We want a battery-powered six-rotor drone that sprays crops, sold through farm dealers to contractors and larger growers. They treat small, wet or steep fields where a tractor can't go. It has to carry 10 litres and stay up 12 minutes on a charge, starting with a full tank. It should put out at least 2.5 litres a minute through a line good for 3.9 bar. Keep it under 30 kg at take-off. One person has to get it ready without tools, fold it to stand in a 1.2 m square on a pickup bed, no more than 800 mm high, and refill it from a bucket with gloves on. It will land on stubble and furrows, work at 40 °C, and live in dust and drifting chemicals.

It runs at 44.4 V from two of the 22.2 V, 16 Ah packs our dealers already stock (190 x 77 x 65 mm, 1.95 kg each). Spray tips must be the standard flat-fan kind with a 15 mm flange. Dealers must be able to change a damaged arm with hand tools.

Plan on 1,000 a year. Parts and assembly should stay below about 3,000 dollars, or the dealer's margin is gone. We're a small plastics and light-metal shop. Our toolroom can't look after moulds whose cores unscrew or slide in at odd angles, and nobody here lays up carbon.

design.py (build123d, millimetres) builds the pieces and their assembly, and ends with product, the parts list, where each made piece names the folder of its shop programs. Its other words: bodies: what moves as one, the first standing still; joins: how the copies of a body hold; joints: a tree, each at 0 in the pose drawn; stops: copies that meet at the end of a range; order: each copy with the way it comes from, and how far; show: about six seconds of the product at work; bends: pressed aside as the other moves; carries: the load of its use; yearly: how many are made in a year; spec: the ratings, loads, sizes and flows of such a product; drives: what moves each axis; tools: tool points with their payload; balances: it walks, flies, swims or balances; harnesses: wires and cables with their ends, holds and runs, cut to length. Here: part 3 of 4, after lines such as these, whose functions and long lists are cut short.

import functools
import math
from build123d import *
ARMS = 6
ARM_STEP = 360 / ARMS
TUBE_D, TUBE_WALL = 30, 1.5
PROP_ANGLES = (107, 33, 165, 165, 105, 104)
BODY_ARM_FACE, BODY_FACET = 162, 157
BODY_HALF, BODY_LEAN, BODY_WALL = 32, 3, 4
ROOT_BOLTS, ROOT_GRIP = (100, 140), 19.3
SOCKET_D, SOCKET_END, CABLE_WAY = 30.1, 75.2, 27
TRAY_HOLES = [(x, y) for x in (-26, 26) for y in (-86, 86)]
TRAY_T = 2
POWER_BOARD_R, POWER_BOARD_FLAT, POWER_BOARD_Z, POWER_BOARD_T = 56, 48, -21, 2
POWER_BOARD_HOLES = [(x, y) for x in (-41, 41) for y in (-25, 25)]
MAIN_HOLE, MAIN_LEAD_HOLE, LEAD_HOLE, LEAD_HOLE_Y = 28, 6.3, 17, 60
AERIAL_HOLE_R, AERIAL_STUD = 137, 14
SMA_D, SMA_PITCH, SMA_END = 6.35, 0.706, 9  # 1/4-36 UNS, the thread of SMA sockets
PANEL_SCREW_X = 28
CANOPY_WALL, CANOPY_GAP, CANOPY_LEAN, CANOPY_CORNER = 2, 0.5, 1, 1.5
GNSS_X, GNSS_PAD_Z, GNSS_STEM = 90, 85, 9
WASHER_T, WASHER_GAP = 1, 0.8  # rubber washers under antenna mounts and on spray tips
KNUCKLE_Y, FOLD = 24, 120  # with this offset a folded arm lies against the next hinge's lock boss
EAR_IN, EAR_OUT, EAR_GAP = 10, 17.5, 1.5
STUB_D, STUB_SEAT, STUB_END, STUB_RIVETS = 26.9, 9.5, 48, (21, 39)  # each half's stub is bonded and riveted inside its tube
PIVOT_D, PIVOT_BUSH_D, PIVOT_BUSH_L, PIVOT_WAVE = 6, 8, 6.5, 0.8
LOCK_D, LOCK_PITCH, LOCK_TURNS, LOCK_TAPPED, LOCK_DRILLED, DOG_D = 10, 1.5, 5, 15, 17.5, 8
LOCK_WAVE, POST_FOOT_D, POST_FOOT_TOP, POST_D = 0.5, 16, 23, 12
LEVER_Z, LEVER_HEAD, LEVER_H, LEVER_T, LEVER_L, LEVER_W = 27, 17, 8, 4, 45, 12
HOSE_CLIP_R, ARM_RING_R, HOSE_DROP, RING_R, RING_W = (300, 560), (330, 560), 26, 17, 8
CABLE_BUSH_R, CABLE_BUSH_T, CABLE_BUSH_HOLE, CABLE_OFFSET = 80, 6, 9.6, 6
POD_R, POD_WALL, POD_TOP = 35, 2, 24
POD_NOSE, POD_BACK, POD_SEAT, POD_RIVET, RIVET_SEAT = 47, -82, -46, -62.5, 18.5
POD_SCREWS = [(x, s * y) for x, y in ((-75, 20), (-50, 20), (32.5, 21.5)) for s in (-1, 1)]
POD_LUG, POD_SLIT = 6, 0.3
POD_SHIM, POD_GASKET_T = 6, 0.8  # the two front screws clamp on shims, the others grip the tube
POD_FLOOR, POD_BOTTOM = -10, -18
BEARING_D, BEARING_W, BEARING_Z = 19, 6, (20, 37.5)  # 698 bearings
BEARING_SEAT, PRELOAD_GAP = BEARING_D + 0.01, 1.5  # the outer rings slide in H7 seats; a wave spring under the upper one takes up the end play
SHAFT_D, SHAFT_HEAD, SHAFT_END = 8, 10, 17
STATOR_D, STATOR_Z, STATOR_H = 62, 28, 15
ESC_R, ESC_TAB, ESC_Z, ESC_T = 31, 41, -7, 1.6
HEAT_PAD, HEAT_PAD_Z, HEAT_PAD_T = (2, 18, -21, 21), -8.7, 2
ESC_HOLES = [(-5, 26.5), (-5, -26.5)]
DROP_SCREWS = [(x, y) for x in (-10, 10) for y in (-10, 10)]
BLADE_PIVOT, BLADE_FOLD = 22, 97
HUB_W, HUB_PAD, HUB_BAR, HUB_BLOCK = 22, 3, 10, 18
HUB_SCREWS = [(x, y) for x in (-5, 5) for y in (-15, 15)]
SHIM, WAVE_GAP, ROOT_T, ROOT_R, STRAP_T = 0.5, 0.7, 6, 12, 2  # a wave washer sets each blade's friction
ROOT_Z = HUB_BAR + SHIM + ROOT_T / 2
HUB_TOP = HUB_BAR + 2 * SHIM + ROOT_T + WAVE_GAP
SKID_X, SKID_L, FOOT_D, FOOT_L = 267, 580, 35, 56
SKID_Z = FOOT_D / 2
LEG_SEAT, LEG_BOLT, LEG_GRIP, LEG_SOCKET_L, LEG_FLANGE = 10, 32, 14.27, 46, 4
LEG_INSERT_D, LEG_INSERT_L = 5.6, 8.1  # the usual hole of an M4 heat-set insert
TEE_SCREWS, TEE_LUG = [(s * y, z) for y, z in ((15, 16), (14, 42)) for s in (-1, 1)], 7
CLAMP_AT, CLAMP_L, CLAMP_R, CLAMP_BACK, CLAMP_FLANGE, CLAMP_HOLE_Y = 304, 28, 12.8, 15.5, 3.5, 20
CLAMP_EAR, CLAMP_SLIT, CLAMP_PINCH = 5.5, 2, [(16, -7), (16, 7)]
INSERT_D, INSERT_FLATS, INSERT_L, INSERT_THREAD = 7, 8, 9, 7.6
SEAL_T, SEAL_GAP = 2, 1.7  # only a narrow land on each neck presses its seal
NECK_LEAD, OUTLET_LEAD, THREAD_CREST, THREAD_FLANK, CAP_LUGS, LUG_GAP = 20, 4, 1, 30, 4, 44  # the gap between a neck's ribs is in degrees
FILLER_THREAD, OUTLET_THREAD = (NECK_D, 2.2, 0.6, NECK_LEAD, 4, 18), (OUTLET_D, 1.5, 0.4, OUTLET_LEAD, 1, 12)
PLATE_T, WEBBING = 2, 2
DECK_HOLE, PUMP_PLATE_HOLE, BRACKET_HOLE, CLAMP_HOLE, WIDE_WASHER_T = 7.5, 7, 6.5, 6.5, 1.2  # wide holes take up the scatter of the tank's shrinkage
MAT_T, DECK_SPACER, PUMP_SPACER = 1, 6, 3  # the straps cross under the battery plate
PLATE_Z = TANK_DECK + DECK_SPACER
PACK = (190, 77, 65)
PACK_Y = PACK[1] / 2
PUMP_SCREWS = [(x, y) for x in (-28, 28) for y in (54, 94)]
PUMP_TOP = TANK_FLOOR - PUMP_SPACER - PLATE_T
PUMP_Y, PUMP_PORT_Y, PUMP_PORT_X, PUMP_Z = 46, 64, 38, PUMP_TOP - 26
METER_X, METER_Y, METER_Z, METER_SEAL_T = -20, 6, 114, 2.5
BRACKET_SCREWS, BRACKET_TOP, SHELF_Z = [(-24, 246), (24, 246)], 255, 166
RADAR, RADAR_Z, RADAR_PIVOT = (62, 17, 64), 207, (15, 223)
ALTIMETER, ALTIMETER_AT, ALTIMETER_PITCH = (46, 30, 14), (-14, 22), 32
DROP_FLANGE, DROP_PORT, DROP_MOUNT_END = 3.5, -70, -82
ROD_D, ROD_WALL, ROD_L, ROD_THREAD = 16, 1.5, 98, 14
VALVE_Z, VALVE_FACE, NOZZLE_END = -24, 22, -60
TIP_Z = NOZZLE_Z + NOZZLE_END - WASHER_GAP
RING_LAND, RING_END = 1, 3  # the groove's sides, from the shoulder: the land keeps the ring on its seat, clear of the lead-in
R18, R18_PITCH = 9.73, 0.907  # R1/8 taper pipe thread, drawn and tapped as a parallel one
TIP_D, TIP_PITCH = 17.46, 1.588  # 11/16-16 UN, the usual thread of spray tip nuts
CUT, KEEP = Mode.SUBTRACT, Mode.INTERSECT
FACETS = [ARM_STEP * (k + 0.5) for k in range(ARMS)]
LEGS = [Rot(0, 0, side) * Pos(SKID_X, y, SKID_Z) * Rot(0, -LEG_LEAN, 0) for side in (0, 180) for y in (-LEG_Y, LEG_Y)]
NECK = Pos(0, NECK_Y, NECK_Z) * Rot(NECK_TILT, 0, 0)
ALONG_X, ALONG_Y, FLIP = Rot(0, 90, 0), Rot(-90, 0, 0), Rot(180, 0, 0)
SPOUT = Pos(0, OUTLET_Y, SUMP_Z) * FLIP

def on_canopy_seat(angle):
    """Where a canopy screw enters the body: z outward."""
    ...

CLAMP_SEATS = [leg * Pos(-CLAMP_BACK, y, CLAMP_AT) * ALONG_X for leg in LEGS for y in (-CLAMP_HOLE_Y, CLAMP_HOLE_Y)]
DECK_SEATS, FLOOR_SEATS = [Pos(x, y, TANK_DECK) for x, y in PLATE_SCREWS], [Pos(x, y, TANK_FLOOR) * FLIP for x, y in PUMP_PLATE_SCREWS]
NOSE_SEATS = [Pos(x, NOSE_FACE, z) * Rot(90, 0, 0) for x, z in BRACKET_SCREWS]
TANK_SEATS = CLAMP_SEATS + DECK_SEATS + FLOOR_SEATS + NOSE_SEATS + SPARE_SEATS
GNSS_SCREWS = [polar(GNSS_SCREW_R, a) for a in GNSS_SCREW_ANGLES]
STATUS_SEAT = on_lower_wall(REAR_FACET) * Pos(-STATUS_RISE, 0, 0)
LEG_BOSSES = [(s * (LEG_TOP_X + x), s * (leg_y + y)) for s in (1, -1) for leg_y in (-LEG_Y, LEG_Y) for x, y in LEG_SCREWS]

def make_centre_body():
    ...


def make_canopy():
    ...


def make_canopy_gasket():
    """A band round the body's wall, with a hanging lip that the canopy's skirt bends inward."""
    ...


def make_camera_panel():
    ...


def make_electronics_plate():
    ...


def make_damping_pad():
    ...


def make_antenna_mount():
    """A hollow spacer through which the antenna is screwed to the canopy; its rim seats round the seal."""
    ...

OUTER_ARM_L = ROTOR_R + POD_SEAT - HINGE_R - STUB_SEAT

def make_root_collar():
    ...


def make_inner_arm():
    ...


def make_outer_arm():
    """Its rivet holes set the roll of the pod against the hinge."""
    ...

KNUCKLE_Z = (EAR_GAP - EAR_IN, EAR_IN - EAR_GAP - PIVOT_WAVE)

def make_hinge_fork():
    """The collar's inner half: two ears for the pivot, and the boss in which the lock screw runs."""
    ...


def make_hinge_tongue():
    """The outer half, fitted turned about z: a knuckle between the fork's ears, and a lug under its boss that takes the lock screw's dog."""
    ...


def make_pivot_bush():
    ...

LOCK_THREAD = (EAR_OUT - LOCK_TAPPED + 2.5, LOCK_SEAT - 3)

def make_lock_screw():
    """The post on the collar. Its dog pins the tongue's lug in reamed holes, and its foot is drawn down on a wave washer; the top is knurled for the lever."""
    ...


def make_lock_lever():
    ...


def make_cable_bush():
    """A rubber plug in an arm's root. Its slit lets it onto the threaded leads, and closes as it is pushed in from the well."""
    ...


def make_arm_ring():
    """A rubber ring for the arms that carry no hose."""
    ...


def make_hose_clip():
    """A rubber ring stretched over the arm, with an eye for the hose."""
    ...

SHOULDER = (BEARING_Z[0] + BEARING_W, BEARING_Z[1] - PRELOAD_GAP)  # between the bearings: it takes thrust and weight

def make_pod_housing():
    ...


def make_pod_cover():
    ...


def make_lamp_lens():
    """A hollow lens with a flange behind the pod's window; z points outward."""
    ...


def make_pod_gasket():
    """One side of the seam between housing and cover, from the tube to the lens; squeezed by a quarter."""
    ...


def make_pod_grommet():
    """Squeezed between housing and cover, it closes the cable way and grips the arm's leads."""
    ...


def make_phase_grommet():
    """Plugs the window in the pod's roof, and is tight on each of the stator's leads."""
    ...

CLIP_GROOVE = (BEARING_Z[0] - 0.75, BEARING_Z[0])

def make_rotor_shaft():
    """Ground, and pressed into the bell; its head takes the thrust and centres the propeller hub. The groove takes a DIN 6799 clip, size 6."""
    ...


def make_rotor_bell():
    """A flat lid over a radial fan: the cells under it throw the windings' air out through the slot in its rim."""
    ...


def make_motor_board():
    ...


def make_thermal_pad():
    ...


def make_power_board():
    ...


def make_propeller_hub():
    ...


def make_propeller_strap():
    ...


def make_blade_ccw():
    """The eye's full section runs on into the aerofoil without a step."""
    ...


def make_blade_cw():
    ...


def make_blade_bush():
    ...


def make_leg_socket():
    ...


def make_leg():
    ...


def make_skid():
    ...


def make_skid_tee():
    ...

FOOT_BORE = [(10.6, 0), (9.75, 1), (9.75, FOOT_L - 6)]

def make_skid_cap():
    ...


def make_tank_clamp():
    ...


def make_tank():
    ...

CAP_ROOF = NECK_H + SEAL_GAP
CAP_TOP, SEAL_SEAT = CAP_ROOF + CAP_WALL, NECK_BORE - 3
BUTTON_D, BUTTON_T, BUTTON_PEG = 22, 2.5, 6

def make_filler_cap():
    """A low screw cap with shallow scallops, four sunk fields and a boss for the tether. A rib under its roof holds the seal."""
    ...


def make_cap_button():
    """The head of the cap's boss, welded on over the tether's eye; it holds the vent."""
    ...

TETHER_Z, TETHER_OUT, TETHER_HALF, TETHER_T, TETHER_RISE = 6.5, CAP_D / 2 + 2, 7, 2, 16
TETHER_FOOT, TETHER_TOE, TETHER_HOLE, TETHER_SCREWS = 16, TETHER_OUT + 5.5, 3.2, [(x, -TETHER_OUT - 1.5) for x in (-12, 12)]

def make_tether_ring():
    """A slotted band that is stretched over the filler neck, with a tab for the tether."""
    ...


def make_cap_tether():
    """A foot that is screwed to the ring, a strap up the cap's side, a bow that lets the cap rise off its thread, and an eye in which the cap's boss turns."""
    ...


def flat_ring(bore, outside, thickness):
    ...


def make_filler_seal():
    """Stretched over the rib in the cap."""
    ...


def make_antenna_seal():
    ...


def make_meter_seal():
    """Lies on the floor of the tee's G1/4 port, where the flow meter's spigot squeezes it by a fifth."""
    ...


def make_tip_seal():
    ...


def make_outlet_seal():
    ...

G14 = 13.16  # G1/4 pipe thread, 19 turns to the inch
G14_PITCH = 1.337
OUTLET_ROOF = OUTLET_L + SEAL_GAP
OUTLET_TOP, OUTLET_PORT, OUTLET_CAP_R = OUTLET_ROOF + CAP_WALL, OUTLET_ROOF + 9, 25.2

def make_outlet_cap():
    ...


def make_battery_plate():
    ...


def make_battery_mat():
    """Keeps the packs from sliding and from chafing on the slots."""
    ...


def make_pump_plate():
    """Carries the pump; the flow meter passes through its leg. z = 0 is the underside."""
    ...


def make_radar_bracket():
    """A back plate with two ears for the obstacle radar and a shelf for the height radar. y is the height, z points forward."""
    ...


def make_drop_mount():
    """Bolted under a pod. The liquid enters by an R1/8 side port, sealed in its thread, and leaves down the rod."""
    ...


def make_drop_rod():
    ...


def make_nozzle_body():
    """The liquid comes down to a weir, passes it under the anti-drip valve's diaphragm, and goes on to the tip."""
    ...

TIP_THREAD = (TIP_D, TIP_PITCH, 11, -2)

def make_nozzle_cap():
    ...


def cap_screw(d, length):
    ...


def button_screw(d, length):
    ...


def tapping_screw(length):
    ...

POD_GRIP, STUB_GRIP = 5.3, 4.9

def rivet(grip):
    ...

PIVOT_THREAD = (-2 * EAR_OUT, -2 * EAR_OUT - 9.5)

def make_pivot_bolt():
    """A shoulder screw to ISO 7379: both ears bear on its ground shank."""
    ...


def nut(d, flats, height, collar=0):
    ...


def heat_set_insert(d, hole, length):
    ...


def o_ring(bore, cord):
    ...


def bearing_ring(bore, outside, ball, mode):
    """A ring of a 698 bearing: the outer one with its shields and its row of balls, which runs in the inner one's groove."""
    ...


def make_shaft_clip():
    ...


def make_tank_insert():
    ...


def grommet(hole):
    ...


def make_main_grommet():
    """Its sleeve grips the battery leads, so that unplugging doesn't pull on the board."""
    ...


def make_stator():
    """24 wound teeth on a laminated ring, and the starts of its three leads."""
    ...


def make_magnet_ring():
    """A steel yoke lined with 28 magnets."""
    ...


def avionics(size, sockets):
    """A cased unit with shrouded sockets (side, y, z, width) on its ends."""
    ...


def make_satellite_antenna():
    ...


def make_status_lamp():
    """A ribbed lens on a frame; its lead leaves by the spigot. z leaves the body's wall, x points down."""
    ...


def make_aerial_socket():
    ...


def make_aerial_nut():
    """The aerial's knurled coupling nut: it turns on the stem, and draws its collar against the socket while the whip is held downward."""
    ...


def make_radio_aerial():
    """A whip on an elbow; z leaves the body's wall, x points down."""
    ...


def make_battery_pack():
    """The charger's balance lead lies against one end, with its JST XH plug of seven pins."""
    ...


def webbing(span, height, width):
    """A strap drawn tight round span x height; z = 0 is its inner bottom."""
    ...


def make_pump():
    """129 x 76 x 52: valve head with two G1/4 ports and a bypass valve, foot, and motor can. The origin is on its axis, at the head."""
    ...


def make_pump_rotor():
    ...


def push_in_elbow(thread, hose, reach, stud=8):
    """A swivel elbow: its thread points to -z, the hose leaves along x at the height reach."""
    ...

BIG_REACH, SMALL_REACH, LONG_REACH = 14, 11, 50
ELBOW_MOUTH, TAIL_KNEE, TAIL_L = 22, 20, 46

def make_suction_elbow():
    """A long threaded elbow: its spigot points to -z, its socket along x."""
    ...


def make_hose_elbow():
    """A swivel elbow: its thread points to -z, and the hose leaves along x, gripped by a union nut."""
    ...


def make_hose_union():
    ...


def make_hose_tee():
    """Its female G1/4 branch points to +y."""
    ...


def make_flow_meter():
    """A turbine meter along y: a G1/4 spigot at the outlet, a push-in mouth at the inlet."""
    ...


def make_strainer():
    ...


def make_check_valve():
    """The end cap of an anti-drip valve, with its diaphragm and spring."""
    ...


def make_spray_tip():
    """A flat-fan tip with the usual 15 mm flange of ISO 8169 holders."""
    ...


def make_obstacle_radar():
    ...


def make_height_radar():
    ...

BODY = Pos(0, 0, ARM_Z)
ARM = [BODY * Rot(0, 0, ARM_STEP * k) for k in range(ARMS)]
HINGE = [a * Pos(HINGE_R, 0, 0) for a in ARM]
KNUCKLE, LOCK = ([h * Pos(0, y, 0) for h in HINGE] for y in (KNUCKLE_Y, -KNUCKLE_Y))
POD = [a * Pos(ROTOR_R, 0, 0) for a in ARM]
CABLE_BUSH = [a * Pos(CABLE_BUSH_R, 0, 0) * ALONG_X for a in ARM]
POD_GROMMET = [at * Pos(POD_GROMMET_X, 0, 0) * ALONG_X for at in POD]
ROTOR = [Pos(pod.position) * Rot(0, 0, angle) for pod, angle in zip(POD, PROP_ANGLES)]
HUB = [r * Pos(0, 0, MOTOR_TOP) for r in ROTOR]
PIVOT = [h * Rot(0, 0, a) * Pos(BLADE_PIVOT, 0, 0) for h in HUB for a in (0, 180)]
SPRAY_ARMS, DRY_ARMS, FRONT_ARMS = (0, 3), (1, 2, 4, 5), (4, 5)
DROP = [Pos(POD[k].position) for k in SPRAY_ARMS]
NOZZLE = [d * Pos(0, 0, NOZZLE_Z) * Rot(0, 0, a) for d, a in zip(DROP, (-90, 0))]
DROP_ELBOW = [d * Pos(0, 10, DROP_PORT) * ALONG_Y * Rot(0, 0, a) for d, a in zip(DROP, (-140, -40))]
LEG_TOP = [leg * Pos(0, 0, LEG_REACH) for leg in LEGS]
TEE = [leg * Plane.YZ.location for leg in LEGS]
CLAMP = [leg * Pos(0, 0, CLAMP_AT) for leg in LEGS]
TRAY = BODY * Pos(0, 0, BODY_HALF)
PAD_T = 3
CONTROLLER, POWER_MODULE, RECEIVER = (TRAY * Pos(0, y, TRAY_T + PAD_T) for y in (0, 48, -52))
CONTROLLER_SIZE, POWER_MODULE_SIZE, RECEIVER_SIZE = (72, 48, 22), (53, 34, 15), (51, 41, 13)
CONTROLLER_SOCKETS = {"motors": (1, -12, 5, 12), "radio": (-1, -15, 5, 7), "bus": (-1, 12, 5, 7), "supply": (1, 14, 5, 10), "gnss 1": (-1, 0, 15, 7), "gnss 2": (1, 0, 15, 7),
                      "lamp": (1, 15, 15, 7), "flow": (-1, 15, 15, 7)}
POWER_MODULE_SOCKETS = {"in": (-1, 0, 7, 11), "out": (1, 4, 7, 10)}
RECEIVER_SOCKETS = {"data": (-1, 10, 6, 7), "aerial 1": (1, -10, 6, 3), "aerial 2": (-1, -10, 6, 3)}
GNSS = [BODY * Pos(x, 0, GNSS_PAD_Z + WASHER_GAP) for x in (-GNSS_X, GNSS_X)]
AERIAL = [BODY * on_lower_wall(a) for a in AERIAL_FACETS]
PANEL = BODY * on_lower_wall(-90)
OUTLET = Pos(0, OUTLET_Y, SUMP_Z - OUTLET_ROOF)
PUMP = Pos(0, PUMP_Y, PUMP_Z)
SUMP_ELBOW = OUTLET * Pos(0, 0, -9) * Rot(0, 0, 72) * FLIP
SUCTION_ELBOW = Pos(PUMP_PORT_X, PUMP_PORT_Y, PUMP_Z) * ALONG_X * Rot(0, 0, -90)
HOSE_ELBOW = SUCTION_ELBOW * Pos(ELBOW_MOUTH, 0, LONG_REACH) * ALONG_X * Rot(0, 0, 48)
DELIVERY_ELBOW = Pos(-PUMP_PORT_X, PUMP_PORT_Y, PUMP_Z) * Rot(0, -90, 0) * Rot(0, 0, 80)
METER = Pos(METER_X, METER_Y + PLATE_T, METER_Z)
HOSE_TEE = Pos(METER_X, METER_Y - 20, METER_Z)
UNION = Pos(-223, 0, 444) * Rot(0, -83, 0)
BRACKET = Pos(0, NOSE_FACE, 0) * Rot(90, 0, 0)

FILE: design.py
HEIGHT_RADAR = BRACKET * Pos(ALTIMETER_AT[0], SHELF_Z, ALTIMETER_AT[1]) * Rot(90, 0, 0)
PACK_Z = PLATE_Z + PLATE_T + MAT_T
RING_Z = (RING_LAND + RING_END) / 2

if __name__ == "__main__":
    collar, inner_arm, fork, tongue, lock_screw, lever = make_root_collar(), make_inner_arm(), make_hinge_fork(), make_hinge_tongue(), make_lock_screw(), make_lock_lever()
    pivot_bolt, hose_clip, cable_bush, outer_arm = make_pivot_bolt(), make_hose_clip(), make_cable_bush(), make_outer_arm()
    pivot_spring, lock_spring, washer5, wide_washer = flat_ring(6.4, 12, PIVOT_WAVE), flat_ring(10.3, 16, LOCK_WAVE), flat_ring(5.3, 10, 1), flat_ring(5.3, 15, WIDE_WASHER_T)
    housing, cover, lens, motor_board, thermal_pad = make_pod_housing(), make_pod_cover(), make_lamp_lens(), make_motor_board(), make_thermal_pad()
    stator, magnets, bell, shaft, pod_gasket, shaft_clip = make_stator(), make_magnet_ring(), make_rotor_bell(), make_rotor_shaft(), make_pod_gasket(), make_shaft_clip()
    outer_ring, inner_ring = bearing_ring(12, BEARING_D, 3, Mode.ADD), bearing_ring(SHAFT_D, 11.5, 3.06, CUT)
    hub, strap, blade_cw, blade_ccw, blade_bush = make_propeller_hub(), make_propeller_strap(), make_blade_cw(), make_blade_ccw(), make_blade_bush()
    shim, wave_washer, washer4, bearing_spring = flat_ring(8.2, 18, SHIM), flat_ring(8.4, 16, WAVE_GAP), flat_ring(4.3, 9, 0.8), flat_ring(15.8, 18.8, PRELOAD_GAP)
    pivot_bush, pod_grommet, phase_grommet, aerial_socket, aerial_nut = make_pivot_bush(), make_pod_grommet(), make_phase_grommet(), make_aerial_socket(), make_aerial_nut()
    leg_socket, leg_tube, skid, skid_tee, skid_cap, clamp = make_leg_socket(), make_leg(), make_skid(), make_skid_tee(), make_skid_cap(), make_tank_clamp()
    drop_mount, drop_rod, rod_seal, nozzle_body, nozzle_cap = make_drop_mount(), make_drop_rod(), o_ring(12.5, 1), make_nozzle_body(), make_nozzle_cap()
    check_valve, spray_tip, drop_elbow = make_check_valve(), make_spray_tip(), push_in_elbow(R18, 8, SMALL_REACH, 6)
    pad, antenna_mount, antenna, aerial, pack = make_damping_pad(), make_antenna_mount(), make_satellite_antenna(), make_radio_aerial(), make_battery_pack()
    pack_strap, lead_grommet, tank_insert = webbing(PACK[0], PACK[2] + PLATE_T + MAT_T, 20), grommet(LEAD_HOLE), make_tank_insert()
    m3x8, m3x12, m3x20 = (cap_screw(3, length) for length in (8, 12, 20))
    m4x12, m4x20, m4x35, m4x45 = (cap_screw(4, length) for length in (12, 20, 35, 45))
    b3x6, b3x8, b3x10, b3x16, b4x10, b5x8, b5x10, b5x12, b5x16 = (button_screw(*size) for size in ((3, 6), (3, 8), (3, 10), (3, 16), (4, 10), (5, 8), (5, 10), (5, 12), (5, 16)))
    nut3, nut4, nut5, short_tapping, pod_rivet, stub_rivet = nut(3, 5.5, 2.4, 4), nut(4, 7, 3.2, 5), nut(5, 8, 4.7, 6.2), tapping_screw(9.5), rivet(POD_GRIP), rivet(STUB_GRIP)
    insert3x4, insert3x6, insert4x8 = heat_set_insert(3, 4, 4), heat_set_insert(3, 4, 6), heat_set_insert(4, LEG_INSERT_D, LEG_INSERT_L)
    arm_ring, tip_seal, antenna_seal, pod_shim = make_arm_ring(), make_tip_seal(), make_antenna_seal(), flat_ring(3.05, POD_SHIM, 2 * POD_SLIT)
    deck_spacer, pump_spacer = flat_ring(5.3, 12, DECK_SPACER), flat_ring(5.3, 12, PUMP_SPACER)

    assembly = Compound(children=[
        BODY * make_centre_body(),  # Centre body-1
        BODY * make_canopy(),  # Canopy-1
        BODY * make_canopy_gasket(),  # Canopy gasket-1
        *[BODY * on_canopy_seat(a) * insert3x4 for a in FACETS],  # Canopy insert
        *[BODY * on_canopy_seat(a) * Pos(0, 0, CANOPY_WALL) * b3x6 for a in FACETS],  # Canopy screw
        PANEL * make_camera_panel(),  # Camera panel-1
        *[PANEL * Pos(0, y, 2) * short_tapping for y in (-PANEL_SCREW_X, PANEL_SCREW_X)],  # Panel screw
        BODY * Pos(0, 0, POWER_BOARD_Z) * make_power_board(),  # Power board-1
        *[BODY * Pos(x, y, POWER_BOARD_Z) * insert3x6 for x, y in POWER_BOARD_HOLES],  # Body insert
        *[TRAY * Pos(x, y) * insert3x6 for x, y in TRAY_HOLES],  # Body insert
        *[BODY * Pos(x, y, POWER_BOARD_Z + POWER_BOARD_T) * b3x8 for x, y in POWER_BOARD_HOLES],  # Power board screw

        BODY * Pos(0, 0, -BODY_HALF) * make_main_grommet(),  # Main grommet-1
        *[BODY * Pos(0, y, -BODY_HALF) * lead_grommet for y in (-LEAD_HOLE_Y, LEAD_HOLE_Y)],  # Lead grommet
        TRAY * make_electronics_plate(),  # Electronics plate-1
        *[TRAY * Pos(x, y, TRAY_T) * b3x8 for x, y in TRAY_HOLES],  # Electronics screw
        *[at * Pos(0, 0, -PAD_T) * pad for at in (CONTROLLER, POWER_MODULE, RECEIVER)],  # Damping pad
        CONTROLLER * avionics(CONTROLLER_SIZE, CONTROLLER_SOCKETS.values()),  # Flight controller-1
        POWER_MODULE * avionics(POWER_MODULE_SIZE, POWER_MODULE_SOCKETS.values()),  # Power module-1
        RECEIVER * avionics(RECEIVER_SIZE, RECEIVER_SOCKETS.values()),  # Receiver-1
        *[at * antenna_mount for at in GNSS],  # Antenna mount
        *[at * Pos(0, 0, -(WASHER_T + WASHER_GAP) / 2) * antenna_seal for at in GNSS],  # Antenna seal
        *[at * Pos(x, y, -WASHER_GAP - CANOPY_WALL) * FLIP * b3x16 for at in GNSS for x, y in GNSS_SCREWS],  # Antenna screw
        *[at * Pos(0, 0, GNSS_STEM) * antenna for at in GNSS],  # Satellite antenna
        *[at * aerial_socket for at in AERIAL],  # Aerial socket
        *[at * aerial_nut for at in AERIAL],  # Aerial nut
        *[at * aerial for at in AERIAL],  # Radio aerial
        BODY * STATUS_SEAT * make_status_lamp(),  # Status lamp-1

        *[a * Pos(SOCKET_END, 0, 0) * inner_arm for a in ARM],  # Inner arm
        *[a * Pos(BODY_ARM_FACE, 0, 0) * ALONG_X * collar for a in ARM],  # Root collar
        *[a * Pos(r, 0, ROOT_GRIP) * m4x45 for a in ARM for r in ROOT_BOLTS],  # Root bolt
        *[a * Pos(r, 0, -ROOT_GRIP) * FLIP * nut4 for a in ARM for r in ROOT_BOLTS],  # Root nut
        *[h * fork for h in HINGE],  # Hinge fork
        *[h * Pos(-x, -TUBE_D / 2, 0) * Rot(90, 0, 0) * stub_rivet for h in HINGE for x in STUB_RIVETS],  # Fork rivet
        *[h * Rot(0, 0, 180) * tongue for h in HINGE],  # Hinge tongue
        *[h * Pos(x, -TUBE_D / 2, 0) * Rot(90, 0, 0) * stub_rivet for h in HINGE for x in STUB_RIVETS],  # Tongue rivet
        *[at * Pos(0, 0, z) * Rot(turn, 0, 0) * pivot_bush for at in KNUCKLE for z, turn in zip(KNUCKLE_Z, (180, 0))],  # Pivot bush
        *[at * Pos(0, 0, EAR_IN - PIVOT_WAVE) * pivot_spring for at in KNUCKLE],  # Pivot wave washer
        *[at * Pos(0, 0, EAR_OUT) * pivot_bolt for at in KNUCKLE],  # Pivot bolt
        *[at * Pos(0, 0, -EAR_OUT) * FLIP * washer5 for at in KNUCKLE],  # Pivot washer
        *[at * Pos(0, 0, -EAR_OUT - 1) * FLIP * nut5 for at in KNUCKLE],  # Pivot nut
        *[at * Pos(0, 0, EAR_OUT) * lock_spring for at in LOCK],  # Lock wave washer
        *[at * lock_screw for at in LOCK],  # Lock screw
        *[at * Pos(0, 0, LEVER_Z) * Rot(0, 0, 180) * lever for at in LOCK],  # Lock lever
        *[h * Pos(STUB_SEAT, 0, 0) * outer_arm for h in HINGE],  # Outer arm
        *[ARM[k] * Pos(r, 0, 0) * ALONG_X * hose_clip for k in SPRAY_ARMS for r in HOSE_CLIP_R],  # Hose clip
        *[ARM[k] * Pos(r, 0, 0) * ALONG_X * arm_ring for k in DRY_ARMS for r in ARM_RING_R],  # Arm ring
        *[at * Pos(0, 0, -CABLE_BUSH_T / 2) * cable_bush for at in CABLE_BUSH],  # Cable bush

        *[at * housing for at in POD],  # Pod housing
        *[at * cover for at in POD],  # Pod cover
        *[at * Pos(x, y, POD_LUG) * m3x12 for at in POD for x, y in POD_SCREWS],  # Pod screw
        *[at * Pos(POD_RIVET, 0, RIVET_SEAT) * pod_rivet for at in POD],  # Pod rivet
        *[at * Pos(0, 0, -CABLE_BUSH_T / 2) * pod_grommet for at in POD_GROMMET],  # Pod grommet
        *[at * phase_grommet for at in POD],  # Phase grommet
        *[at * Pos(POD_NOSE - POD_WALL - 0.5, 0, 0) * ALONG_X * lens for at in POD[:FRONT_ARMS[0]]],  # Clear lens
        *[POD[k] * Pos(POD_NOSE - POD_WALL - 0.5, 0, 0) * ALONG_X * lens for k in FRONT_ARMS],  # Red lens
        *[at * Pos(0, 0, HEAT_PAD_Z) * thermal_pad for at in POD],  # Thermal pad
        *[at * Pos(0, 0, ESC_Z) * motor_board for at in POD],  # Motor board
        *[at * Pos(x, y, ESC_Z + ESC_T) * b3x6 for at in POD for x, y in ESC_HOLES],  # Motor board screw
        *[at * stator for at in POD],  # Motor stator
        *[at * Pos(0, 0, z) * outer_ring for at in POD for z in BEARING_Z],  # Bearing outer ring
        *[at * Pos(0, 0, z) * inner_ring for at in POD for z in BEARING_Z],  # Bearing inner ring
        *[at * Pos(0, 0, SHOULDER[1]) * bearing_spring for at in POD],  # Bearing wave washer
        *[at * Rot(turn, 0, 0) * Pos(0, 0, -POD_GASKET_T / 2) * pod_gasket for at in POD for turn in (0, 180)],  # Pod gasket
        *[at * Pos(x, y, -POD_SLIT) * pod_shim for at in POD for x, y in POD_SCREWS[-2:]],  # Pod shim
        *[at * magnets for at in ROTOR],  # Motor rotor
        *[at * bell for at in ROTOR],  # Rotor bell
        *[at * shaft for at in ROTOR],  # Rotor shaft
        *[at * Pos(0, 0, CLIP_GROOVE[0] + 0.03) * shaft_clip for at in POD],  # Shaft clip

        *[at * hub for at in HUB],  # Propeller hub
        *[at * Pos(x, y, HUB_PAD) * m3x8 for at in HUB for x, y in HUB_SCREWS],  # Hub screw
        *[at * Pos(0, 0, HUB_TOP) * strap for at in HUB],  # Propeller strap
        *[at * Pos(0, 0, HUB_BAR) * blade_bush for at in PIVOT],  # Blade bush
        *[at * Pos(0, 0, z) * shim for at in PIVOT for z in (HUB_BAR, ROOT_Z + ROOT_T / 2)],  # Friction washer
        *[at * Pos(0, 0, HUB_TOP - WAVE_GAP) * wave_washer for at in PIVOT],  # Blade wave washer
        *[at * Pos(0, 0, HUB_TOP + STRAP_T) * washer4 for at in PIVOT],  # Blade bolt washer
        *[at * Pos(0, 0, HUB_TOP + STRAP_T + 0.8) * m4x20 for at in PIVOT],  # Blade bolt
        *[at * Pos(0, 0, ROOT_Z) * blade_cw for k, at in enumerate(PIVOT) if k % 4 < 2],  # Blade CW
        *[at * Pos(0, 0, ROOT_Z) * blade_ccw for k, at in enumerate(PIVOT) if k % 4 >= 2],  # Blade CCW

        *[BODY * Pos(x, y, -BODY_HALF) * FLIP * insert4x8 for x, y in LEG_BOSSES],  # Leg insert
        *[at * leg_socket for at in LEG_TOP],  # Leg socket
        *[BODY * Pos(x, y, -BODY_HALF - LEG_FLANGE) * FLIP * m4x12 for x, y in LEG_BOSSES],  # Leg socket screw
        *[at * Pos(0, 0, -LEG_SEAT) * leg_tube for at in LEG_TOP],  # Leg
        *[at * Pos(0, -LEG_GRIP, -LEG_BOLT) * Rot(90, 0, 0) * m4x35 for at in LEG_TOP],  # Leg bolt
        *[at * Pos(0, LEG_GRIP, -LEG_BOLT) * ALONG_Y * nut4 for at in LEG_TOP],  # Leg nut
        *[at * skid_tee for at in TEE],  # Skid tee
        *[at * Pos(x, y, TEE_LUG) * m3x20 for at in TEE for x, y in TEE_SCREWS],  # Tee screw
        *[at * Pos(x, y, -TEE_LUG) * FLIP * nut3 for at in TEE for x, y in TEE_SCREWS],  # Tee nut
        *[Pos(x, 0, SKID_Z) * ALONG_Y * skid for x in (SKID_X, -SKID_X)],  # Skid
        *[Pos(x, s * (SKID_L / 2 - FOOT_BORE[-1][1]), SKID_Z) * Rot(-90 * s, 0, 0) * skid_cap for x in (SKID_X, -SKID_X) for s in (-1, 1)],  # Skid cap
        *[at * clamp for at in CLAMP],  # Tank clamp
        *[at * Pos(x, -CLAMP_EAR, z) * Rot(90, 0, 0) * m3x12 for at in CLAMP for x, z in CLAMP_PINCH],  # Clamp screw

        Pos(0, 0, 0) * make_tank(),  # Tank-1
        *[at * tank_insert for at in TANK_SEATS],  # Tank insert
        *[at * Pos(0, 0, CLAMP_FLANGE) * b5x10 for at in CLAMP_SEATS],  # Tank screw
        *[at * deck_spacer for at in DECK_SEATS],  # Deck spacer
        *[at * Pos(0, 0, DECK_SPACER + PLATE_T) * wide_washer for at in DECK_SEATS],  # Deck washer
        *[at * Pos(0, 0, DECK_SPACER + PLATE_T + WIDE_WASHER_T) * b5x16 for at in DECK_SEATS],  # Deck screw
        *[at * pump_spacer for at in FLOOR_SEATS],  # Pump spacer
        *[at * Pos(0, 0, PUMP_SPACER + PLATE_T) * wide_washer for at in FLOOR_SEATS],  # Plate washer
        *[at * Pos(0, 0, PUMP_SPACER + PLATE_T + WIDE_WASHER_T) * b5x12 for at in FLOOR_SEATS],  # Plate screw
        *[at * Pos(0, 0, PLATE_T) * b5x8 for at in NOSE_SEATS],  # Bracket screw
        NECK * make_filler_cap(),  # Filler cap-1
        NECK * make_cap_tether(),  # Cap tether-1
        NECK * Pos(0, 0, CAP_TOP + BUTTON_T) * make_cap_button(),  # Cap button-1
        NECK * make_tether_ring(),  # Tether ring-1
        *[NECK * Pos(x, y, TETHER_Z + 5) * b3x10 for x, y in TETHER_SCREWS],  # Tether screw
        *[NECK * Pos(x, y, TETHER_Z) * FLIP * nut3 for x, y in TETHER_SCREWS],  # Tether nut
        NECK * Pos(0, 0, CAP_ROOF - SEAL_T) * make_filler_seal(),  # Filler seal-1
        SPOUT * make_outlet_cap(),  # Outlet cap-1
        OUTLET * make_outlet_seal(),  # Outlet seal-1
        OUTLET * make_strainer(),  # Strainer-1
        Pos(0, 0, PLATE_Z) * make_battery_plate(),  # Battery plate-1
        Pos(0, 0, PLATE_Z + PLATE_T) * make_battery_mat(),  # Battery mat-1
        *[Rot(0, 0, turn) * Pos(0, -PACK_Y, PACK_Z) * pack for turn in (0, 180)],  # Battery pack
        *[Pos(0, y, PLATE_Z) * pack_strap for y in (-PACK_Y, PACK_Y)],  # Pack strap
        Pos(0, 0, PLATE_Z - WEBBING) * Rot(0, 0, 90) * webbing(2 * PACK_Y + PACK[1], PACK[2] + PLATE_T + MAT_T + 2 * WEBBING, 20),  # Cross strap-1
        Pos(0, 0, PUMP_TOP) * make_pump_plate(),  # Pump plate-1
        PUMP * make_pump(),  # Pump-1
        PUMP * make_pump_rotor(),  # Pump rotor-1
        *[Pos(x, y, PUMP_TOP + PLATE_T) * b4x10 for x, y in PUMP_SCREWS],  # Pump screw
        SUMP_ELBOW * push_in_elbow(G14, 12, BIG_REACH),  # Sump elbow-1
        SUCTION_ELBOW * make_suction_elbow(),  # Suction elbow-1
        HOSE_ELBOW * make_hose_elbow(),  # Hose elbow-1
        DELIVERY_ELBOW * push_in_elbow(G14, 8, SMALL_REACH),  # Delivery elbow-1
        METER * make_flow_meter(),  # Flow meter-1
        HOSE_TEE * make_hose_tee(),  # Hose tee-1
        HOSE_TEE * Pos(0, 10 - METER_SEAL_T / 2, 0) * ALONG_Y * make_meter_seal(),  # Meter seal-1
        UNION * make_hose_union(),  # Hose union-1
        BRACKET * make_radar_bracket(),  # Radar bracket-1
        BRACKET * Pos(0, RADAR_Z, RADAR_PIVOT[0] - RADAR[1] / 2) * make_obstacle_radar(),  # Obstacle radar-1
        *[BRACKET * Pos(s * (RADAR[0] / 2 + PLATE_T), RADAR_PIVOT[1], RADAR_PIVOT[0]) * Rot(0, 90 * s, 0) * cap_screw(4, 10) for s in (-1, 1)],  # Radar screw
        HEIGHT_RADAR * make_height_radar(),  # Height radar-1
        *[HEIGHT_RADAR * Pos(s * ALTIMETER_PITCH / 2, 0, -PLATE_T) * FLIP * b3x8 for s in (-1, 1)],  # Shelf screw

        *[at * drop_mount for at in DROP],  # Drop mount
        *[at * Pos(x, y, POD_BOTTOM - DROP_FLANGE) * FLIP * m3x8 for at in DROP for x, y in DROP_SCREWS],  # Drop screw
        *[at * drop_elbow for at in DROP_ELBOW],  # Drop elbow
        *[at * Pos(0, 0, z) * rod_seal for at in NOZZLE for z in (RING_Z, ROD_L - RING_Z)],  # Rod O-ring
        *[at * drop_rod for at in NOZZLE],  # Drop rod
        *[at * nozzle_body for at in NOZZLE],  # Nozzle body
        *[at * Pos(VALVE_FACE, 0, VALVE_Z) * ALONG_X * check_valve for at in NOZZLE],  # Check valve
        *[at * Pos(0, 0, TIP_Z - (WASHER_T - WASHER_GAP) / 2) * tip_seal for at in DROP],  # Tip seal
        *[at * Pos(0, 0, TIP_Z) * spray_tip for at in DROP],  # Spray tip
        *[at * Pos(0, 0, TIP_Z) * Rot(0, 0, turn) * nozzle_cap for at, turn in zip(DROP, (0, 70))],  # Nozzle cap
    ])


# ---------------------------------------------------------------- the product

def spot(place, x=0, y=0, z=0):
    return [round(v, 3) for v in (place * Pos(x, y, z)).position]


def way(place, x=0, y=0, z=0):
    return [round(v, 6) for v in ((place * Pos(x, y, z)).position - place.position).normalized()]


def copies(name, k, each=1):
    """The copies of a piece that belong to arm or leg k."""
    return [f"{name}-{k * each + i + 1}" for i in range(each)]


def one(name, k):
    return f"{name}-{k + 1}"


def every(name, count):
    return copies(name, 0, count)


def made(folder, material, finish, **more):
    return {"folder": folder, "material": material, "finish": finish, **more}


def bought(name, material, finish, grams, **more):
    return {"bought": name, "material": material, "finish": finish, "grams": grams, **more}


def thread(male, d, pitch, start, end):
    """A thread between two points, or between two heights on the z axis."""
    return {"male": male, "d": d, "pitch": pitch, **{key: list(at) if isinstance(at, tuple) else [0, 0, at] for key, at in (("from", start), ("to", end))}}


def put(names, source=None, travel=0):
    return {"put": [names] if isinstance(names, str) else names, **({"from": source, "travel": travel} if source else {})}


def lens_of(k):
    return one("Red lens", k - FRONT_ARMS[0]) if k in FRONT_ARMS else one("Clear lens", k)


def rings_of(k):
    return copies("Hose clip", SPRAY_ARMS.index(k), 2) if k in SPRAY_ARMS else copies("Arm ring", DRY_ARMS.index(k), 2)


def blades_of(k):
    return copies("Blade CCW" if k % 2 else "Blade CW", k // 2, 2)


UP, DOWN, FRONT, REAR = [0, 0, 1], [0, 0, -1], [0, -1, 0], [0, 1, 0]
NYLON, BAR, SHEET, DIE_CAST, EPDM = "PA6-GF30", "aluminium 6061-T6", "aluminium 5052-H32", "aluminium A380", "rubber EPDM"
BLACK, COATED, ANODISED, RUBBER = "#1b1c1f plastic", "#1b1c1f paint", "#1b1c1f anodised", "black rubber"
MOTOR = "frameless brushless outrunner motor 6215, 180 rpm/V, 44.4 V"
WHIP = "2.4 GHz elbow whip aerial with SMA coupling nut"
PUMP_NAME = "diaphragm pump with brushless motor and driver, 44.4 V 150 W, 5 L/min, IP67, with built-in bypass valve that opens at 3 bar and passes full flow by 3.9 bar"
# Stainless throughout. Bolts have lock nuts; screws into metal carry a dry nylon patch, as liquid locker would crack the plastics.
FASTENERS = {
    "ISO4762 M3x20": ["Tee screw"], "ISO4762 M4x35": ["Leg bolt"], "ISO4762 M4x45": ["Root bolt"],
    "ISO7380 M3x10": ["Tether screw"], "TAPPING 2.9x9.5": ["Panel screw"],
    "ISO10511 M3": ["Tee nut", "Tether nut"], "ISO10511 M4": ["Root nut", "Leg nut"], "ISO7040 M5": ["Pivot nut"],
    "ISO7089 M4": ["Blade bolt washer"], "ISO7089 M5": ["Pivot washer"], "DIN137 M6": ["Pivot wave washer"],
}
PATCHED = {
    "ISO4762 M3x8": ["Hub screw", "Drop screw"], "ISO4762 M3x12": ["Pod screw", "Clamp screw"], "ISO4762 M4x10": ["Radar screw"], "ISO4762 M4x12": ["Leg socket screw"],
    "ISO7380 M3x6": ["Canopy screw", "Motor board screw"], "ISO7380 M3x8": ["Power board screw", "Electronics screw", "Shelf screw"], "ISO7380 M4x10": ["Pump screw"],
    "ISO4762 M4x20": ["Blade bolt"], "ISO7380 M3x16": ["Antenna screw"], "ISO7380 M5x8": ["Bracket screw"], "ISO7380 M5x10": ["Tank screw"],
    "ISO7380 M5x12": ["Plate screw"], "ISO7380 M5x16": ["Deck screw"],
}
STANDARD = {"DIN6799 6": ["Shaft clip"], "INSERT M3x4": ["Canopy insert"], "INSERT M3x6": ["Body insert"], "BEARING 698": ["Bearing outer ring", "Bearing inner ring"]}

PIECES = {
    "Centre body": made("centre_body", NYLON, BLACK),
    "Canopy": made("canopy", "ASA", "#16222e paint"),
    "Canopy gasket": made("canopy_gasket", EPDM, RUBBER),
    "Camera panel": made("camera_panel", SHEET, ANODISED),
    "Electronics plate": made("electronics_plate", "phenolic laminate", BLACK),
    "Damping pad": made("damping_pad", "foam", "dark grey plastic"),
    "Power board": made("power_board", "FR4", "green plastic"),
    "Antenna mount": made("antenna_mount", BAR, "#b8963e anodised"),
    "Antenna seal": made("antenna_seal", EPDM, RUBBER),
    "Root collar": made("root_collar", EPDM, RUBBER),
    "Inner arm": made("inner_arm", BAR, ANODISED),
    "Hinge fork": made("hinge_fork", BAR, ANODISED, threads=[thread(False, LOCK_D, LOCK_PITCH, (0, -KNUCKLE_Y, EAR_OUT), (0, -KNUCKLE_Y, EAR_OUT - LOCK_TAPPED))]),
    "Pivot bush": made("pivot_bush", "brass C360", "brass"),
    "Hinge tongue": made("hinge_tongue", BAR, ANODISED),
    "Lock screw": made("lock_screw", "stainless steel 303", "blackened steel", threads=[thread(True, LOCK_D, LOCK_PITCH, *LOCK_THREAD)]),
    "Lock lever": made("lock_lever", DIE_CAST, COATED),
    "Hose clip": made("hose_clip", EPDM, RUBBER),
    "Arm ring": made("arm_ring", EPDM, RUBBER),
    "Cable bush": made("cable_bush", EPDM, RUBBER),
    "Pod housing": made("pod_housing", DIE_CAST, COATED),
    "Pod cover": made("pod_cover", DIE_CAST, COATED),
    "Clear lens": made("lamp_lens", "PC", "clear"),
    "Red lens": made("lamp_lens", "PC", "#e8202a plastic"),  # with lamps of a chosen colour
    "Thermal pad": made("thermal_pad", "silicone", "#8fa3b5 plastic"),
    "Motor board": made("motor_board", "FR4", "green plastic"),
    "Pod grommet": made("pod_grommet", EPDM, RUBBER),
    "Phase grommet": made("phase_grommet", "silicone", RUBBER),
    "Pod gasket": made("pod_gasket", EPDM, RUBBER),
    "Rotor bell": made("rotor_bell", BAR, ANODISED),
    "Rotor shaft": made("rotor_shaft", "stainless steel 303", "stainless steel"),
    "Propeller hub": made("propeller_hub", BAR, ANODISED),
    "Propeller strap": made("propeller_strap", SHEET, ANODISED),
    "Blade bush": made("blade_bush", "stainless steel 303", "stainless steel"),
    "Blade CW": made("blade_cw", NYLON, "#2a3340 plastic"),
    "Blade CCW": made("blade_ccw", NYLON, "#2a3340 plastic"),
    "Leg socket": made("leg_socket", DIE_CAST, COATED),
    "Leg": made("leg", BAR, ANODISED),
    "Skid": made("skid", BAR, ANODISED),
    "Skid tee": made("skid_tee", NYLON, BLACK),
    "Skid cap": made("skid_cap", EPDM, RUBBER),
    "Tank clamp": made("tank_clamp", "aluminium 6063-T6", ANODISED),
    "Tank": made("tank", "HDPE", "#f0eeea plastic"),
    "Filler cap": made("filler_cap", "PP", BLACK),
    "Cap button": made("cap_button", "PP", BLACK),
    "Cap tether": made("cap_tether", EPDM, RUBBER),
    "Tether ring": made("tether_ring", EPDM, RUBBER),
    "Filler seal": made("filler_seal", EPDM, RUBBER),
    "Outlet cap": made("outlet_cap", "PP", BLACK, threads=[thread(False, G14, G14_PITCH, OUTLET_PORT, OUTLET_ROOF)]),
    "Outlet seal": made("outlet_seal", EPDM, RUBBER),
    "Meter seal": made("meter_seal", EPDM, RUBBER),
    "Battery plate": made("battery_plate", SHEET, ANODISED),
    "Battery mat": made("battery_mat", EPDM, RUBBER),
    "Pump plate": made("pump_plate", SHEET, ANODISED),
    "Radar bracket": made("radar_bracket", SHEET, ANODISED),
    "Drop mount": made("drop_mount", BAR, ANODISED, threads=[thread(True, ROD_THREAD, 1, DROP_MOUNT_END - RING_END, DROP_MOUNT_END - 11)]),
    "Drop rod": made("drop_rod", BAR, ANODISED, threads=[thread(False, ROD_THREAD, 1, 0, 13), thread(False, ROD_THREAD, 1, ROD_L, ROD_L - 13)]),
    "Nozzle body": made("nozzle_body", "acetal (POM)", BLACK, threads=[thread(True, ROD_THREAD, 1, RING_END, 10), thread(True, TIP_D, TIP_PITCH, NOZZLE_END + 10, NOZZLE_END),
                                                                     thread(True, 22, 1.5, (VALVE_FACE - 9.5, 0, VALVE_Z), (VALVE_FACE, 0, VALVE_Z))]),
    "Tip seal": made("tip_seal", EPDM, RUBBER),
    "Nozzle cap": made("nozzle_cap", "acetal (POM)", "#12996b plastic", threads=[thread(False, *TIP_THREAD)]),

    "Outer arm": bought(f"roll-wrapped carbon fibre tube 30 x 27, cut to {OUTER_ARM_L} and drilled", "carbon fibre", "#1f2328 plastic", 86),
    "Motor stator": bought(MOTOR, "copper", "copper", 215),
    "Motor rotor": bought(MOTOR, "steel", COATED, 90),
    "Friction washer": bought("nylon washer 8.2 x 18 x 0.5", "PA6", "white plastic", 0.1),
    "Blade wave washer": bought("light wave spring washer 8.4 x 16 x 0.15, free height 1.1, 35 N at 0.7", "stainless spring steel 301", "stainless steel", 0.2),
    "Bearing wave washer": bought("wave spring washer for a 19 mm bearing seat, 15.8 x 18.8, free height 2.5, 25 N at 1.5", "stainless spring steel 301", "stainless steel", 0.2),
    "Lock wave washer": bought("wave spring washer 10.3 x 16 x 0.5, free height 1.6", "stainless spring steel 301", "blackened steel", 0.5),
    "Pivot bolt": bought("shoulder screw ISO 7379, 6 x 35, M5", "stainless steel A2", "blackened steel", 12, threads=[thread(True, 5, 0.8, *PIVOT_THREAD)]),
    **{name: bought("large washer ISO 7093, 5.3 x 15 x 1.2", "stainless steel A2", "stainless steel", 1.5) for name in ("Deck washer", "Plate washer")},
    "Deck spacer": bought(f"spacer sleeve 5.3 x 12 x {DECK_SPACER}", "aluminium", "aluminium", 1.5),
    "Pump spacer": bought(f"spacer sleeve 5.3 x 12 x {PUMP_SPACER}", "aluminium", "aluminium", 0.7),
    "Leg insert": bought("knurled heat-set threaded insert, M4, 8.1 long, for a 5.6 hole", "brass", "brass", 1, threads=[thread(False, 4, 0.7, 0, -LEG_INSERT_L)]),
    "Pod shim": bought("shim washers DIN 988, 3 x 6 x 0.3, a pair", "stainless steel 304", "stainless steel", 0.1),
    "Flight controller": bought("agricultural flight controller with IMU, barometer, remote motor stop, and low-voltage return and landing, 5 V 3 W", "aluminium", COATED, 87),
    "Power module": bought("fused power module, 44.4 V in, 5 V 3 A out, with voltage sense output", "aluminium", COATED, 41),
    "Receiver": bought("2.4 GHz radio receiver, 5 V 0.7 W", "ABS", "dark grey plastic", 16),
    "Satellite antenna": bought("GNSS antenna with compass, CAN, 5 V 0.7 W", "ABS", "#222a36 plastic", 45, threads=[thread(False, 3, 0.5, (x, y, 0), (x, y, 6)) for x, y in GNSS_SCREWS]),
    "Aerial socket": bought("SMA panel socket with coax lead", "brass", "brass", 5, threads=[thread(True, 6, 0.75, 0, -AERIAL_STUD), thread(True, SMA_D, SMA_PITCH, 2, SMA_END)]),
    "Aerial nut": bought(WHIP, "brass", COATED, 3, threads=[thread(False, SMA_D, SMA_PITCH, 3, SMA_END + 2)]),
    "Radio aerial": bought(WHIP, "ABS", BLACK, 10),
    "Status lamp": bought("flight controller's status LED module, 5 V 0.3 W", "PC", "#c9ccd1 plastic", 6),
    "Obstacle radar": bought("77 GHz obstacle radar, CAN, 5 V 2.5 W", "ABS", "#8d8f96 plastic", 90,
                             threads=[thread(False, 4, 0.7, *[(s * x, RADAR_PIVOT[1] - RADAR_Z, RADAR[1] / 2) for x in (RADAR[0] / 2, RADAR[0] / 2 - 10)]) for s in (-1, 1)]),
    "Height radar": bought("24 GHz height radar, CAN, 5 V 1.5 W", "ABS", BLACK, 35,
                           threads=[thread(False, 3, 0.5, (s * ALTIMETER_PITCH / 2, 0, 0), (s * ALTIMETER_PITCH / 2, 0, 8)) for s in (-1, 1)]),
    "Battery pack": bought("lithium polymer battery 6S 22.2 V 16 Ah 25C, with balance lead", "PVC", "#15191e plastic", 1950),
    "Pack strap": bought("hook-and-loop strap 20 x 600", "fabric", BLACK, 10),
    "Cross strap": bought("hook-and-loop strap 20 x 550", "fabric", BLACK, 9),
    "Main grommet": bought("strain-relief sleeve grommet for a 28 mm hole", EPDM, RUBBER, 5),
    "Lead grommet": bought("rubber grommet for a 17 mm hole", EPDM, RUBBER, 1),
    "Tank insert": bought("blind mould-in threaded insert, M5, hexagon 8 x 9", "brass", "brass", 2.5, threads=[thread(False, 5, 0.8, 0, -INSERT_THREAD)]),
    "Pump": bought(PUMP_NAME, "PP", BLACK, 278, threads=[thread(False, 4, 0.7, (x, y - PUMP_Y, 26), (x, y - PUMP_Y, 18)) for x, y in PUMP_SCREWS]
                   + [thread(False, G14, G14_PITCH, *[(s * x, PUMP_PORT_Y - PUMP_Y, 0) for x in (PUMP_PORT_X, PUMP_PORT_X - 11)]) for s in (-1, 1)]),
    "Pump rotor": bought(PUMP_NAME, "steel", "steel", 70),
    "Flow meter": bought("turbine flow meter G1/4, 0.2 to 6 L/min, 5 V", "acetal (POM)", "white plastic", 40, threads=[thread(True, G14, G14_PITCH, (0, 0, 0), (0, -11, 0))]),
    "Sump elbow": bought("push-in elbow fitting G1/4 to 12 mm", "acetal (POM)", BLACK, 22, threads=[thread(True, G14, G14_PITCH, 0, -8)]),
    "Suction elbow": bought("long swivel elbow fitting, G1/4 male to G1/4 female", "acetal (POM)", BLACK, 20,
                            threads=[thread(True, G14, G14_PITCH, 0, -8), thread(False, G14, G14_PITCH, *[(x, 0, LONG_REACH) for x in (ELBOW_MOUTH, ELBOW_MOUTH - 10)])]),
    "Hose elbow": bought("swivel elbow fitting G1/4 to 12 mm hose, with union nut", "acetal (POM)", BLACK, 24, threads=[thread(True, G14, G14_PITCH, 0, -8)]),

    "Delivery elbow": bought("push-in elbow fitting G1/4 to 8 mm", "acetal (POM)", BLACK, 15, threads=[thread(True, G14, G14_PITCH, 0, -8)]),
    "Drop elbow": bought("push-in elbow fitting R1/8 with sealant to 8 mm", "acetal (POM)", BLACK, 10, threads=[thread(True, R18, R18_PITCH, 0, -6)]),
    "Hose tee": bought("swivel push-in tee fitting, female G1/4 to 2 x 8 mm", "acetal (POM)", BLACK, 20, threads=[thread(False, G14, G14_PITCH, (0, 20, 0), (0, 9, 0))]),
    "Hose union": bought("push-in union fitting 8 mm", "acetal (POM)", BLACK, 6),
    "Strainer": bought("suction strainer, 50 mesh", "PP", "white plastic", 3),
    "Check valve": bought("anti-drip diaphragm check valve cap, 0.5 bar", "acetal (POM)", BLACK, 12, threads=[thread(False, 22, 1.5, -9, 0)]),
    "Spray tip": bought("flat-fan spray tip 110-04, 1.6 L/min at 3 bar", "acetal (POM)", "#12996b plastic", 2),
    "Pod rivet": {"bought": f"RIVET 3.2x{POD_GRIP}", "material": "stainless steel A2", "finish": "stainless steel"},
    **{name: {"bought": f"RIVET 3.2x{STUB_GRIP}", "material": "stainless steel A2", "finish": "blackened steel"} for name in ("Fork rivet", "Tongue rivet")},
    "Rod O-ring": {"bought": "ORING 12.5x1", "material": "rubber FKM"},
    **{name: {"bought": f"{size} {kind}", "material": "stainless steel A2", "finish": "stainless steel"}
       for kind, sizes in (("stainless", FASTENERS), ("stainless with locking patch", PATCHED)) for size, names in sizes.items() for name in names},
    **{name: {"bought": size} for size, names in STANDARD.items() for name in names},
}

BODIES = {"frame": ["Centre body-1"], "pump rotor": ["Pump rotor-1"], "cap": ["Filler cap-1", "Cap button-1", "Filler seal-1"]}
JOINTS, STOPS, DRIVES = [], [], []
JOINS = [[name, "Centre body-1", "press"] for name in every("Canopy insert", 6) + every("Body insert", 8) + every("Leg insert", 16)]
# The tank is moulded round its blind inserts, which its wall shuts in.
JOINS += [["Cap button-1", "Filler cap-1", "weld"], ["Status lamp-1", "Centre body-1", "glue"]]
# The strainer is welded to the outlet cap, and comes out with it for cleaning
JOINS += [["Strainer-1", "Outlet cap-1", "weld"], ["Canopy gasket-1", "Centre body-1", "glue"], ["Battery mat-1", "Battery plate-1", "glue"]]
JOINS += [["Tether ring-1", "Tank-1", "press"], ["Filler seal-1", "Filler cap-1", "press"]]
JOINS += [[one("Pack strap", k), held, "tie"] for k in range(2) for held in (one("Battery pack", k), "Battery plate-1")]
for k, unit in enumerate(("Flight controller-1", "Power module-1", "Receiver-1")):
    JOINS += [[one("Damping pad", k), "Electronics plate-1", "glue"], [unit, one("Damping pad", k), "glue"]]
for k in range(4):
    JOINS += [[one("Tank clamp", k), one("Leg", k), "clamp"], [one("Skid cap", k), one("Skid", k // 2), "press"]]
    JOINS += [[one("Skid tee", k), tube, "clamp"] for tube in (one("Leg", k), one("Skid", k // 2))]

UNLOCKED, LOCK_OUT = 360 * LOCK_TURNS, 360 * (EAR_OUT - LOCK_THREAD[0]) / LOCK_PITCH
# The turn of each rotor that lays its blades along its arm
IN_LINE = {f"rotor {k + 1}": (ARM_STEP * k - PROP_ANGLES[k]) % 180 for k in range(ARMS)}
for k in range(ARMS):
    n, after = k + 1, [(k + i) % ARMS + 1 for i in range(4)]
    BODIES[f"arm {n}"] = [one(name, k) for name in ("Outer arm", "Hinge tongue", "Pod housing", "Pod cover", "Thermal pad", "Motor board", "Motor stator")]
    BODIES[f"arm {n}"] += [one(name, k) for name in ("Pod rivet", "Pod grommet", "Phase grommet", "Bearing wave washer")]
    BODIES[f"arm {n}"] += [lens_of(k), *rings_of(k), *copies("Tongue rivet", k, 2), *copies("Pivot bush", k, 2), *copies("Bearing outer ring", k, 2)]
    BODIES[f"arm {n}"] += copies("Pod gasket", k, 2) + copies("Pod shim", k, 2) + copies("Pod screw", k, 6) + copies("Motor board screw", k, 2)
    if k in SPRAY_ARMS:
        side = SPRAY_ARMS.index(k)
        BODIES[f"arm {n}"] += [one(name, side) for name in ("Drop mount", "Drop elbow", "Drop rod", "Nozzle body", "Check valve", "Tip seal", "Spray tip", "Nozzle cap")]
        BODIES[f"arm {n}"] += copies("Drop screw", side, 4) + copies("Rod O-ring", side, 2)
    BODIES[f"lever {n}"] = [one("Lock screw", k), one("Lock lever", k)]
    BODIES[f"rotor {n}"] = [one(name, k) for name in ("Rotor bell", "Motor rotor", "Rotor shaft", "Shaft clip", "Propeller hub", "Propeller strap")]
    BODIES[f"rotor {n}"] += [*copies("Bearing inner ring", k, 2), *copies("Hub screw", k, 4), *copies("Blade bush", k, 2), *copies("Friction washer", k, 4), *copies("Blade bolt", k, 2)]
    BODIES[f"rotor {n}"] += copies("Blade wave washer", k, 2) + copies("Blade bolt washer", k, 2)
    JOINS += [[one("Root collar", k), one("Inner arm", k), "press"], [one("Outer arm", k), one("Hinge tongue", k), "glue"],
              [one("Pod housing", k), one("Outer arm", k), "clamp"], [one("Pod cover", k), one("Outer arm", k), "clamp"], [lens_of(k), one("Pod cover", k), "glue"],
              [one("Motor stator", k), one("Pod housing", k), "glue"], [one("Motor rotor", k), one("Rotor bell", k), "glue"], [one("Rotor shaft", k), one("Rotor bell", k), "press"]]
    JOINS += [[name, one("Outer arm", k), "press"] for name in rings_of(k)]
    JOINS += [[one(name, k), one(seat, k), "press"] for name, seat in (("Cable bush", "Inner arm"), ("Phase grommet", "Pod housing"))]
    JOINS += [[one("Hinge fork", k), one("Inner arm", k), "glue"], [one("Lock lever", k), one("Lock screw", k), "press"]]
    JOINS += [[name, one("Hinge tongue", k), "press"] for name in copies("Pivot bush", k, 2)]
    JOINS += [[name, one("Rotor shaft", k), "press"] for name in copies("Bearing inner ring", k, 2)]
    # An arm folds right home only once the next three have begun to fold out of its way.
    # Open, the lock screw's dog pins it; five turns of the lever lift the dog clear, and the pivot's wave washer keeps the arm where it is swung.
    JOINTS += [{"name": f"fold {n}", "type": "hinge", "on": "frame", "moves": f"arm {n}", "at": spot(KNUCKLE[k]), "axis": UP, "range": [0, FOLD],
                "holds_by": [one("Lock screw", k), one("Hinge tongue", k)],
                "after": {**IN_LINE, **{f"lock {i}": UNLOCKED for i in after}, f"fold {after[3]}": 50, f"fold {after[2]}": 100, f"fold {after[1]}": 117}},
               {"name": f"lock {n}", "type": "screw", "on": "frame", "moves": f"lever {n}", "at": spot(LOCK[k], z=EAR_IN), "axis": UP,
                "pitch": LOCK_PITCH, "range": [0, LOCK_OUT], "comes_out": True},
               {"name": f"rotor {n}", "type": "hinge", "on": f"arm {n}", "moves": f"rotor {n}", "at": spot(POD[k], z=STATOR_Z), "axis": UP}]
    STOPS += [{"joint": f"fold {n}", "at": 0, "between": [one("Hinge tongue", k), one("Hinge fork", k)]},
              {"joint": f"fold {n}", "at": FOLD, "between": [one("Outer arm", k), f"Hinge fork-{after[1]}"]},
              {"joint": f"lock {n}", "at": 0, "between": [one("Lock screw", k), one("Lock wave washer", k)]}]
    # 0.053 N m an ampere: 25 A without end, 64 A at full throttle; 6,198 rpm
    DRIVES += [{"joint": f"rotor {n}", "by": [one("Motor stator", k), one("Motor rotor", k)], "rated": 1.3, "peak": 3.4, "speed": 6198 * 6}]
    for i, blade in enumerate(blades_of(k)):
        name = f"blade {n}{'ab'[i]}"
        BODIES[name] = [blade]
        JOINTS += [{"name": name, "type": "hinge", "on": f"rotor {n}", "moves": name, "at": spot(PIVOT[2 * k + i], z=HUB_BAR + SHIM), "axis": UP,
                    "range": [-BLADE_FOLD, BLADE_FOLD], "holds_by": [copies("Friction washer", 2 * k + i, 2)[1], blade]}]
        STOPS += [{"joint": name, "at": end, "between": [blade, one("Propeller hub", k)]} for end in (-BLADE_FOLD, BLADE_FOLD)]
JOINTS += [{"name": "pump", "type": "hinge", "on": "frame", "moves": "pump rotor", "at": spot(PUMP, y=70), "axis": REAR}]
CAP_OFF = 180 / CAP_LUGS
JOINTS += [{"name": "cap", "type": "screw", "on": "frame", "moves": "cap", "at": spot(NECK, z=FILLER_THREAD[-1]), "axis": way(NECK, z=1), "pitch": NECK_LEAD,
            "range": [0, CAP_OFF], "comes_out": True}]
DRIVES += [{"joint": "pump", "by": ["Pump-1", "Pump rotor-1"], "rated": 0.15, "peak": 0.25, "speed": 4514 * 6}]

# Body, inner arms and landing gear
ORDER = [put("Centre body-1"), put(every("Leg insert", 16), DOWN, 15), put(every("Body insert", 8), UP, 70)]
ORDER += [put(one("Canopy insert", k), way(on_canopy_seat(a), z=1), 15) for k, a in enumerate(FACETS)]
ORDER += [put(["Main grommet-1", *every("Lead grommet", 2)], DOWN, 15), put("Canopy gasket-1", UP, 20),
          put("Camera panel-1", way(PANEL, z=1), 20), put(every("Panel screw", 2), way(PANEL, z=1), 20),
          put("Power board-1", UP, 70), put(every("Power board screw", 4), UP, 70)]
for k in range(ARMS):
    ORDER += [put(name, way(ARM[k], 1), 160) for name in (one("Inner arm", k), one("Root collar", k), one("Hinge fork", k))]
    ORDER += [put(copies("Fork rivet", k, 2), way(ARM[k], y=-1), 30)]
ORDER += [put(every("Root bolt", 12), UP, 70), put(every("Root nut", 12), DOWN, 25),
          put(every("Leg socket", 4), DOWN, 20), put(every("Leg socket screw", 16), DOWN, 60)]
for k, leg in enumerate(LEGS):
    ORDER += [put(one("Leg", k), way(leg, z=-1), 50), put(one("Leg bolt", k), way(leg, y=-1), 45), put(one("Leg nut", k), way(leg, y=1), 20),
              put(one("Tank clamp", k), way(leg, z=-1), 330), put(copies("Clamp screw", k, 2), way(leg, y=-1), 25)]
for k, leg in enumerate(LEGS[::2]):
    tees = [put(tee, way(leg, y=s), 260) for tee, s in zip(copies("Skid tee", k, 2), (-1, 1))]
    ORDER += [{"group": f"skid {k + 1}", "steps": [put(one("Skid", k)), *tees]}, put(f"@skid {k + 1}", way(leg, z=-1), 50),
              put(copies("Tee screw", k, 8), way(leg, 1), 35), put(copies("Tee nut", k, 8), way(leg, -1), 20)]
ORDER += [put(every("Skid cap", 4)[::2], FRONT, 60), put(every("Skid cap", 4)[1::2], REAR, 60)]
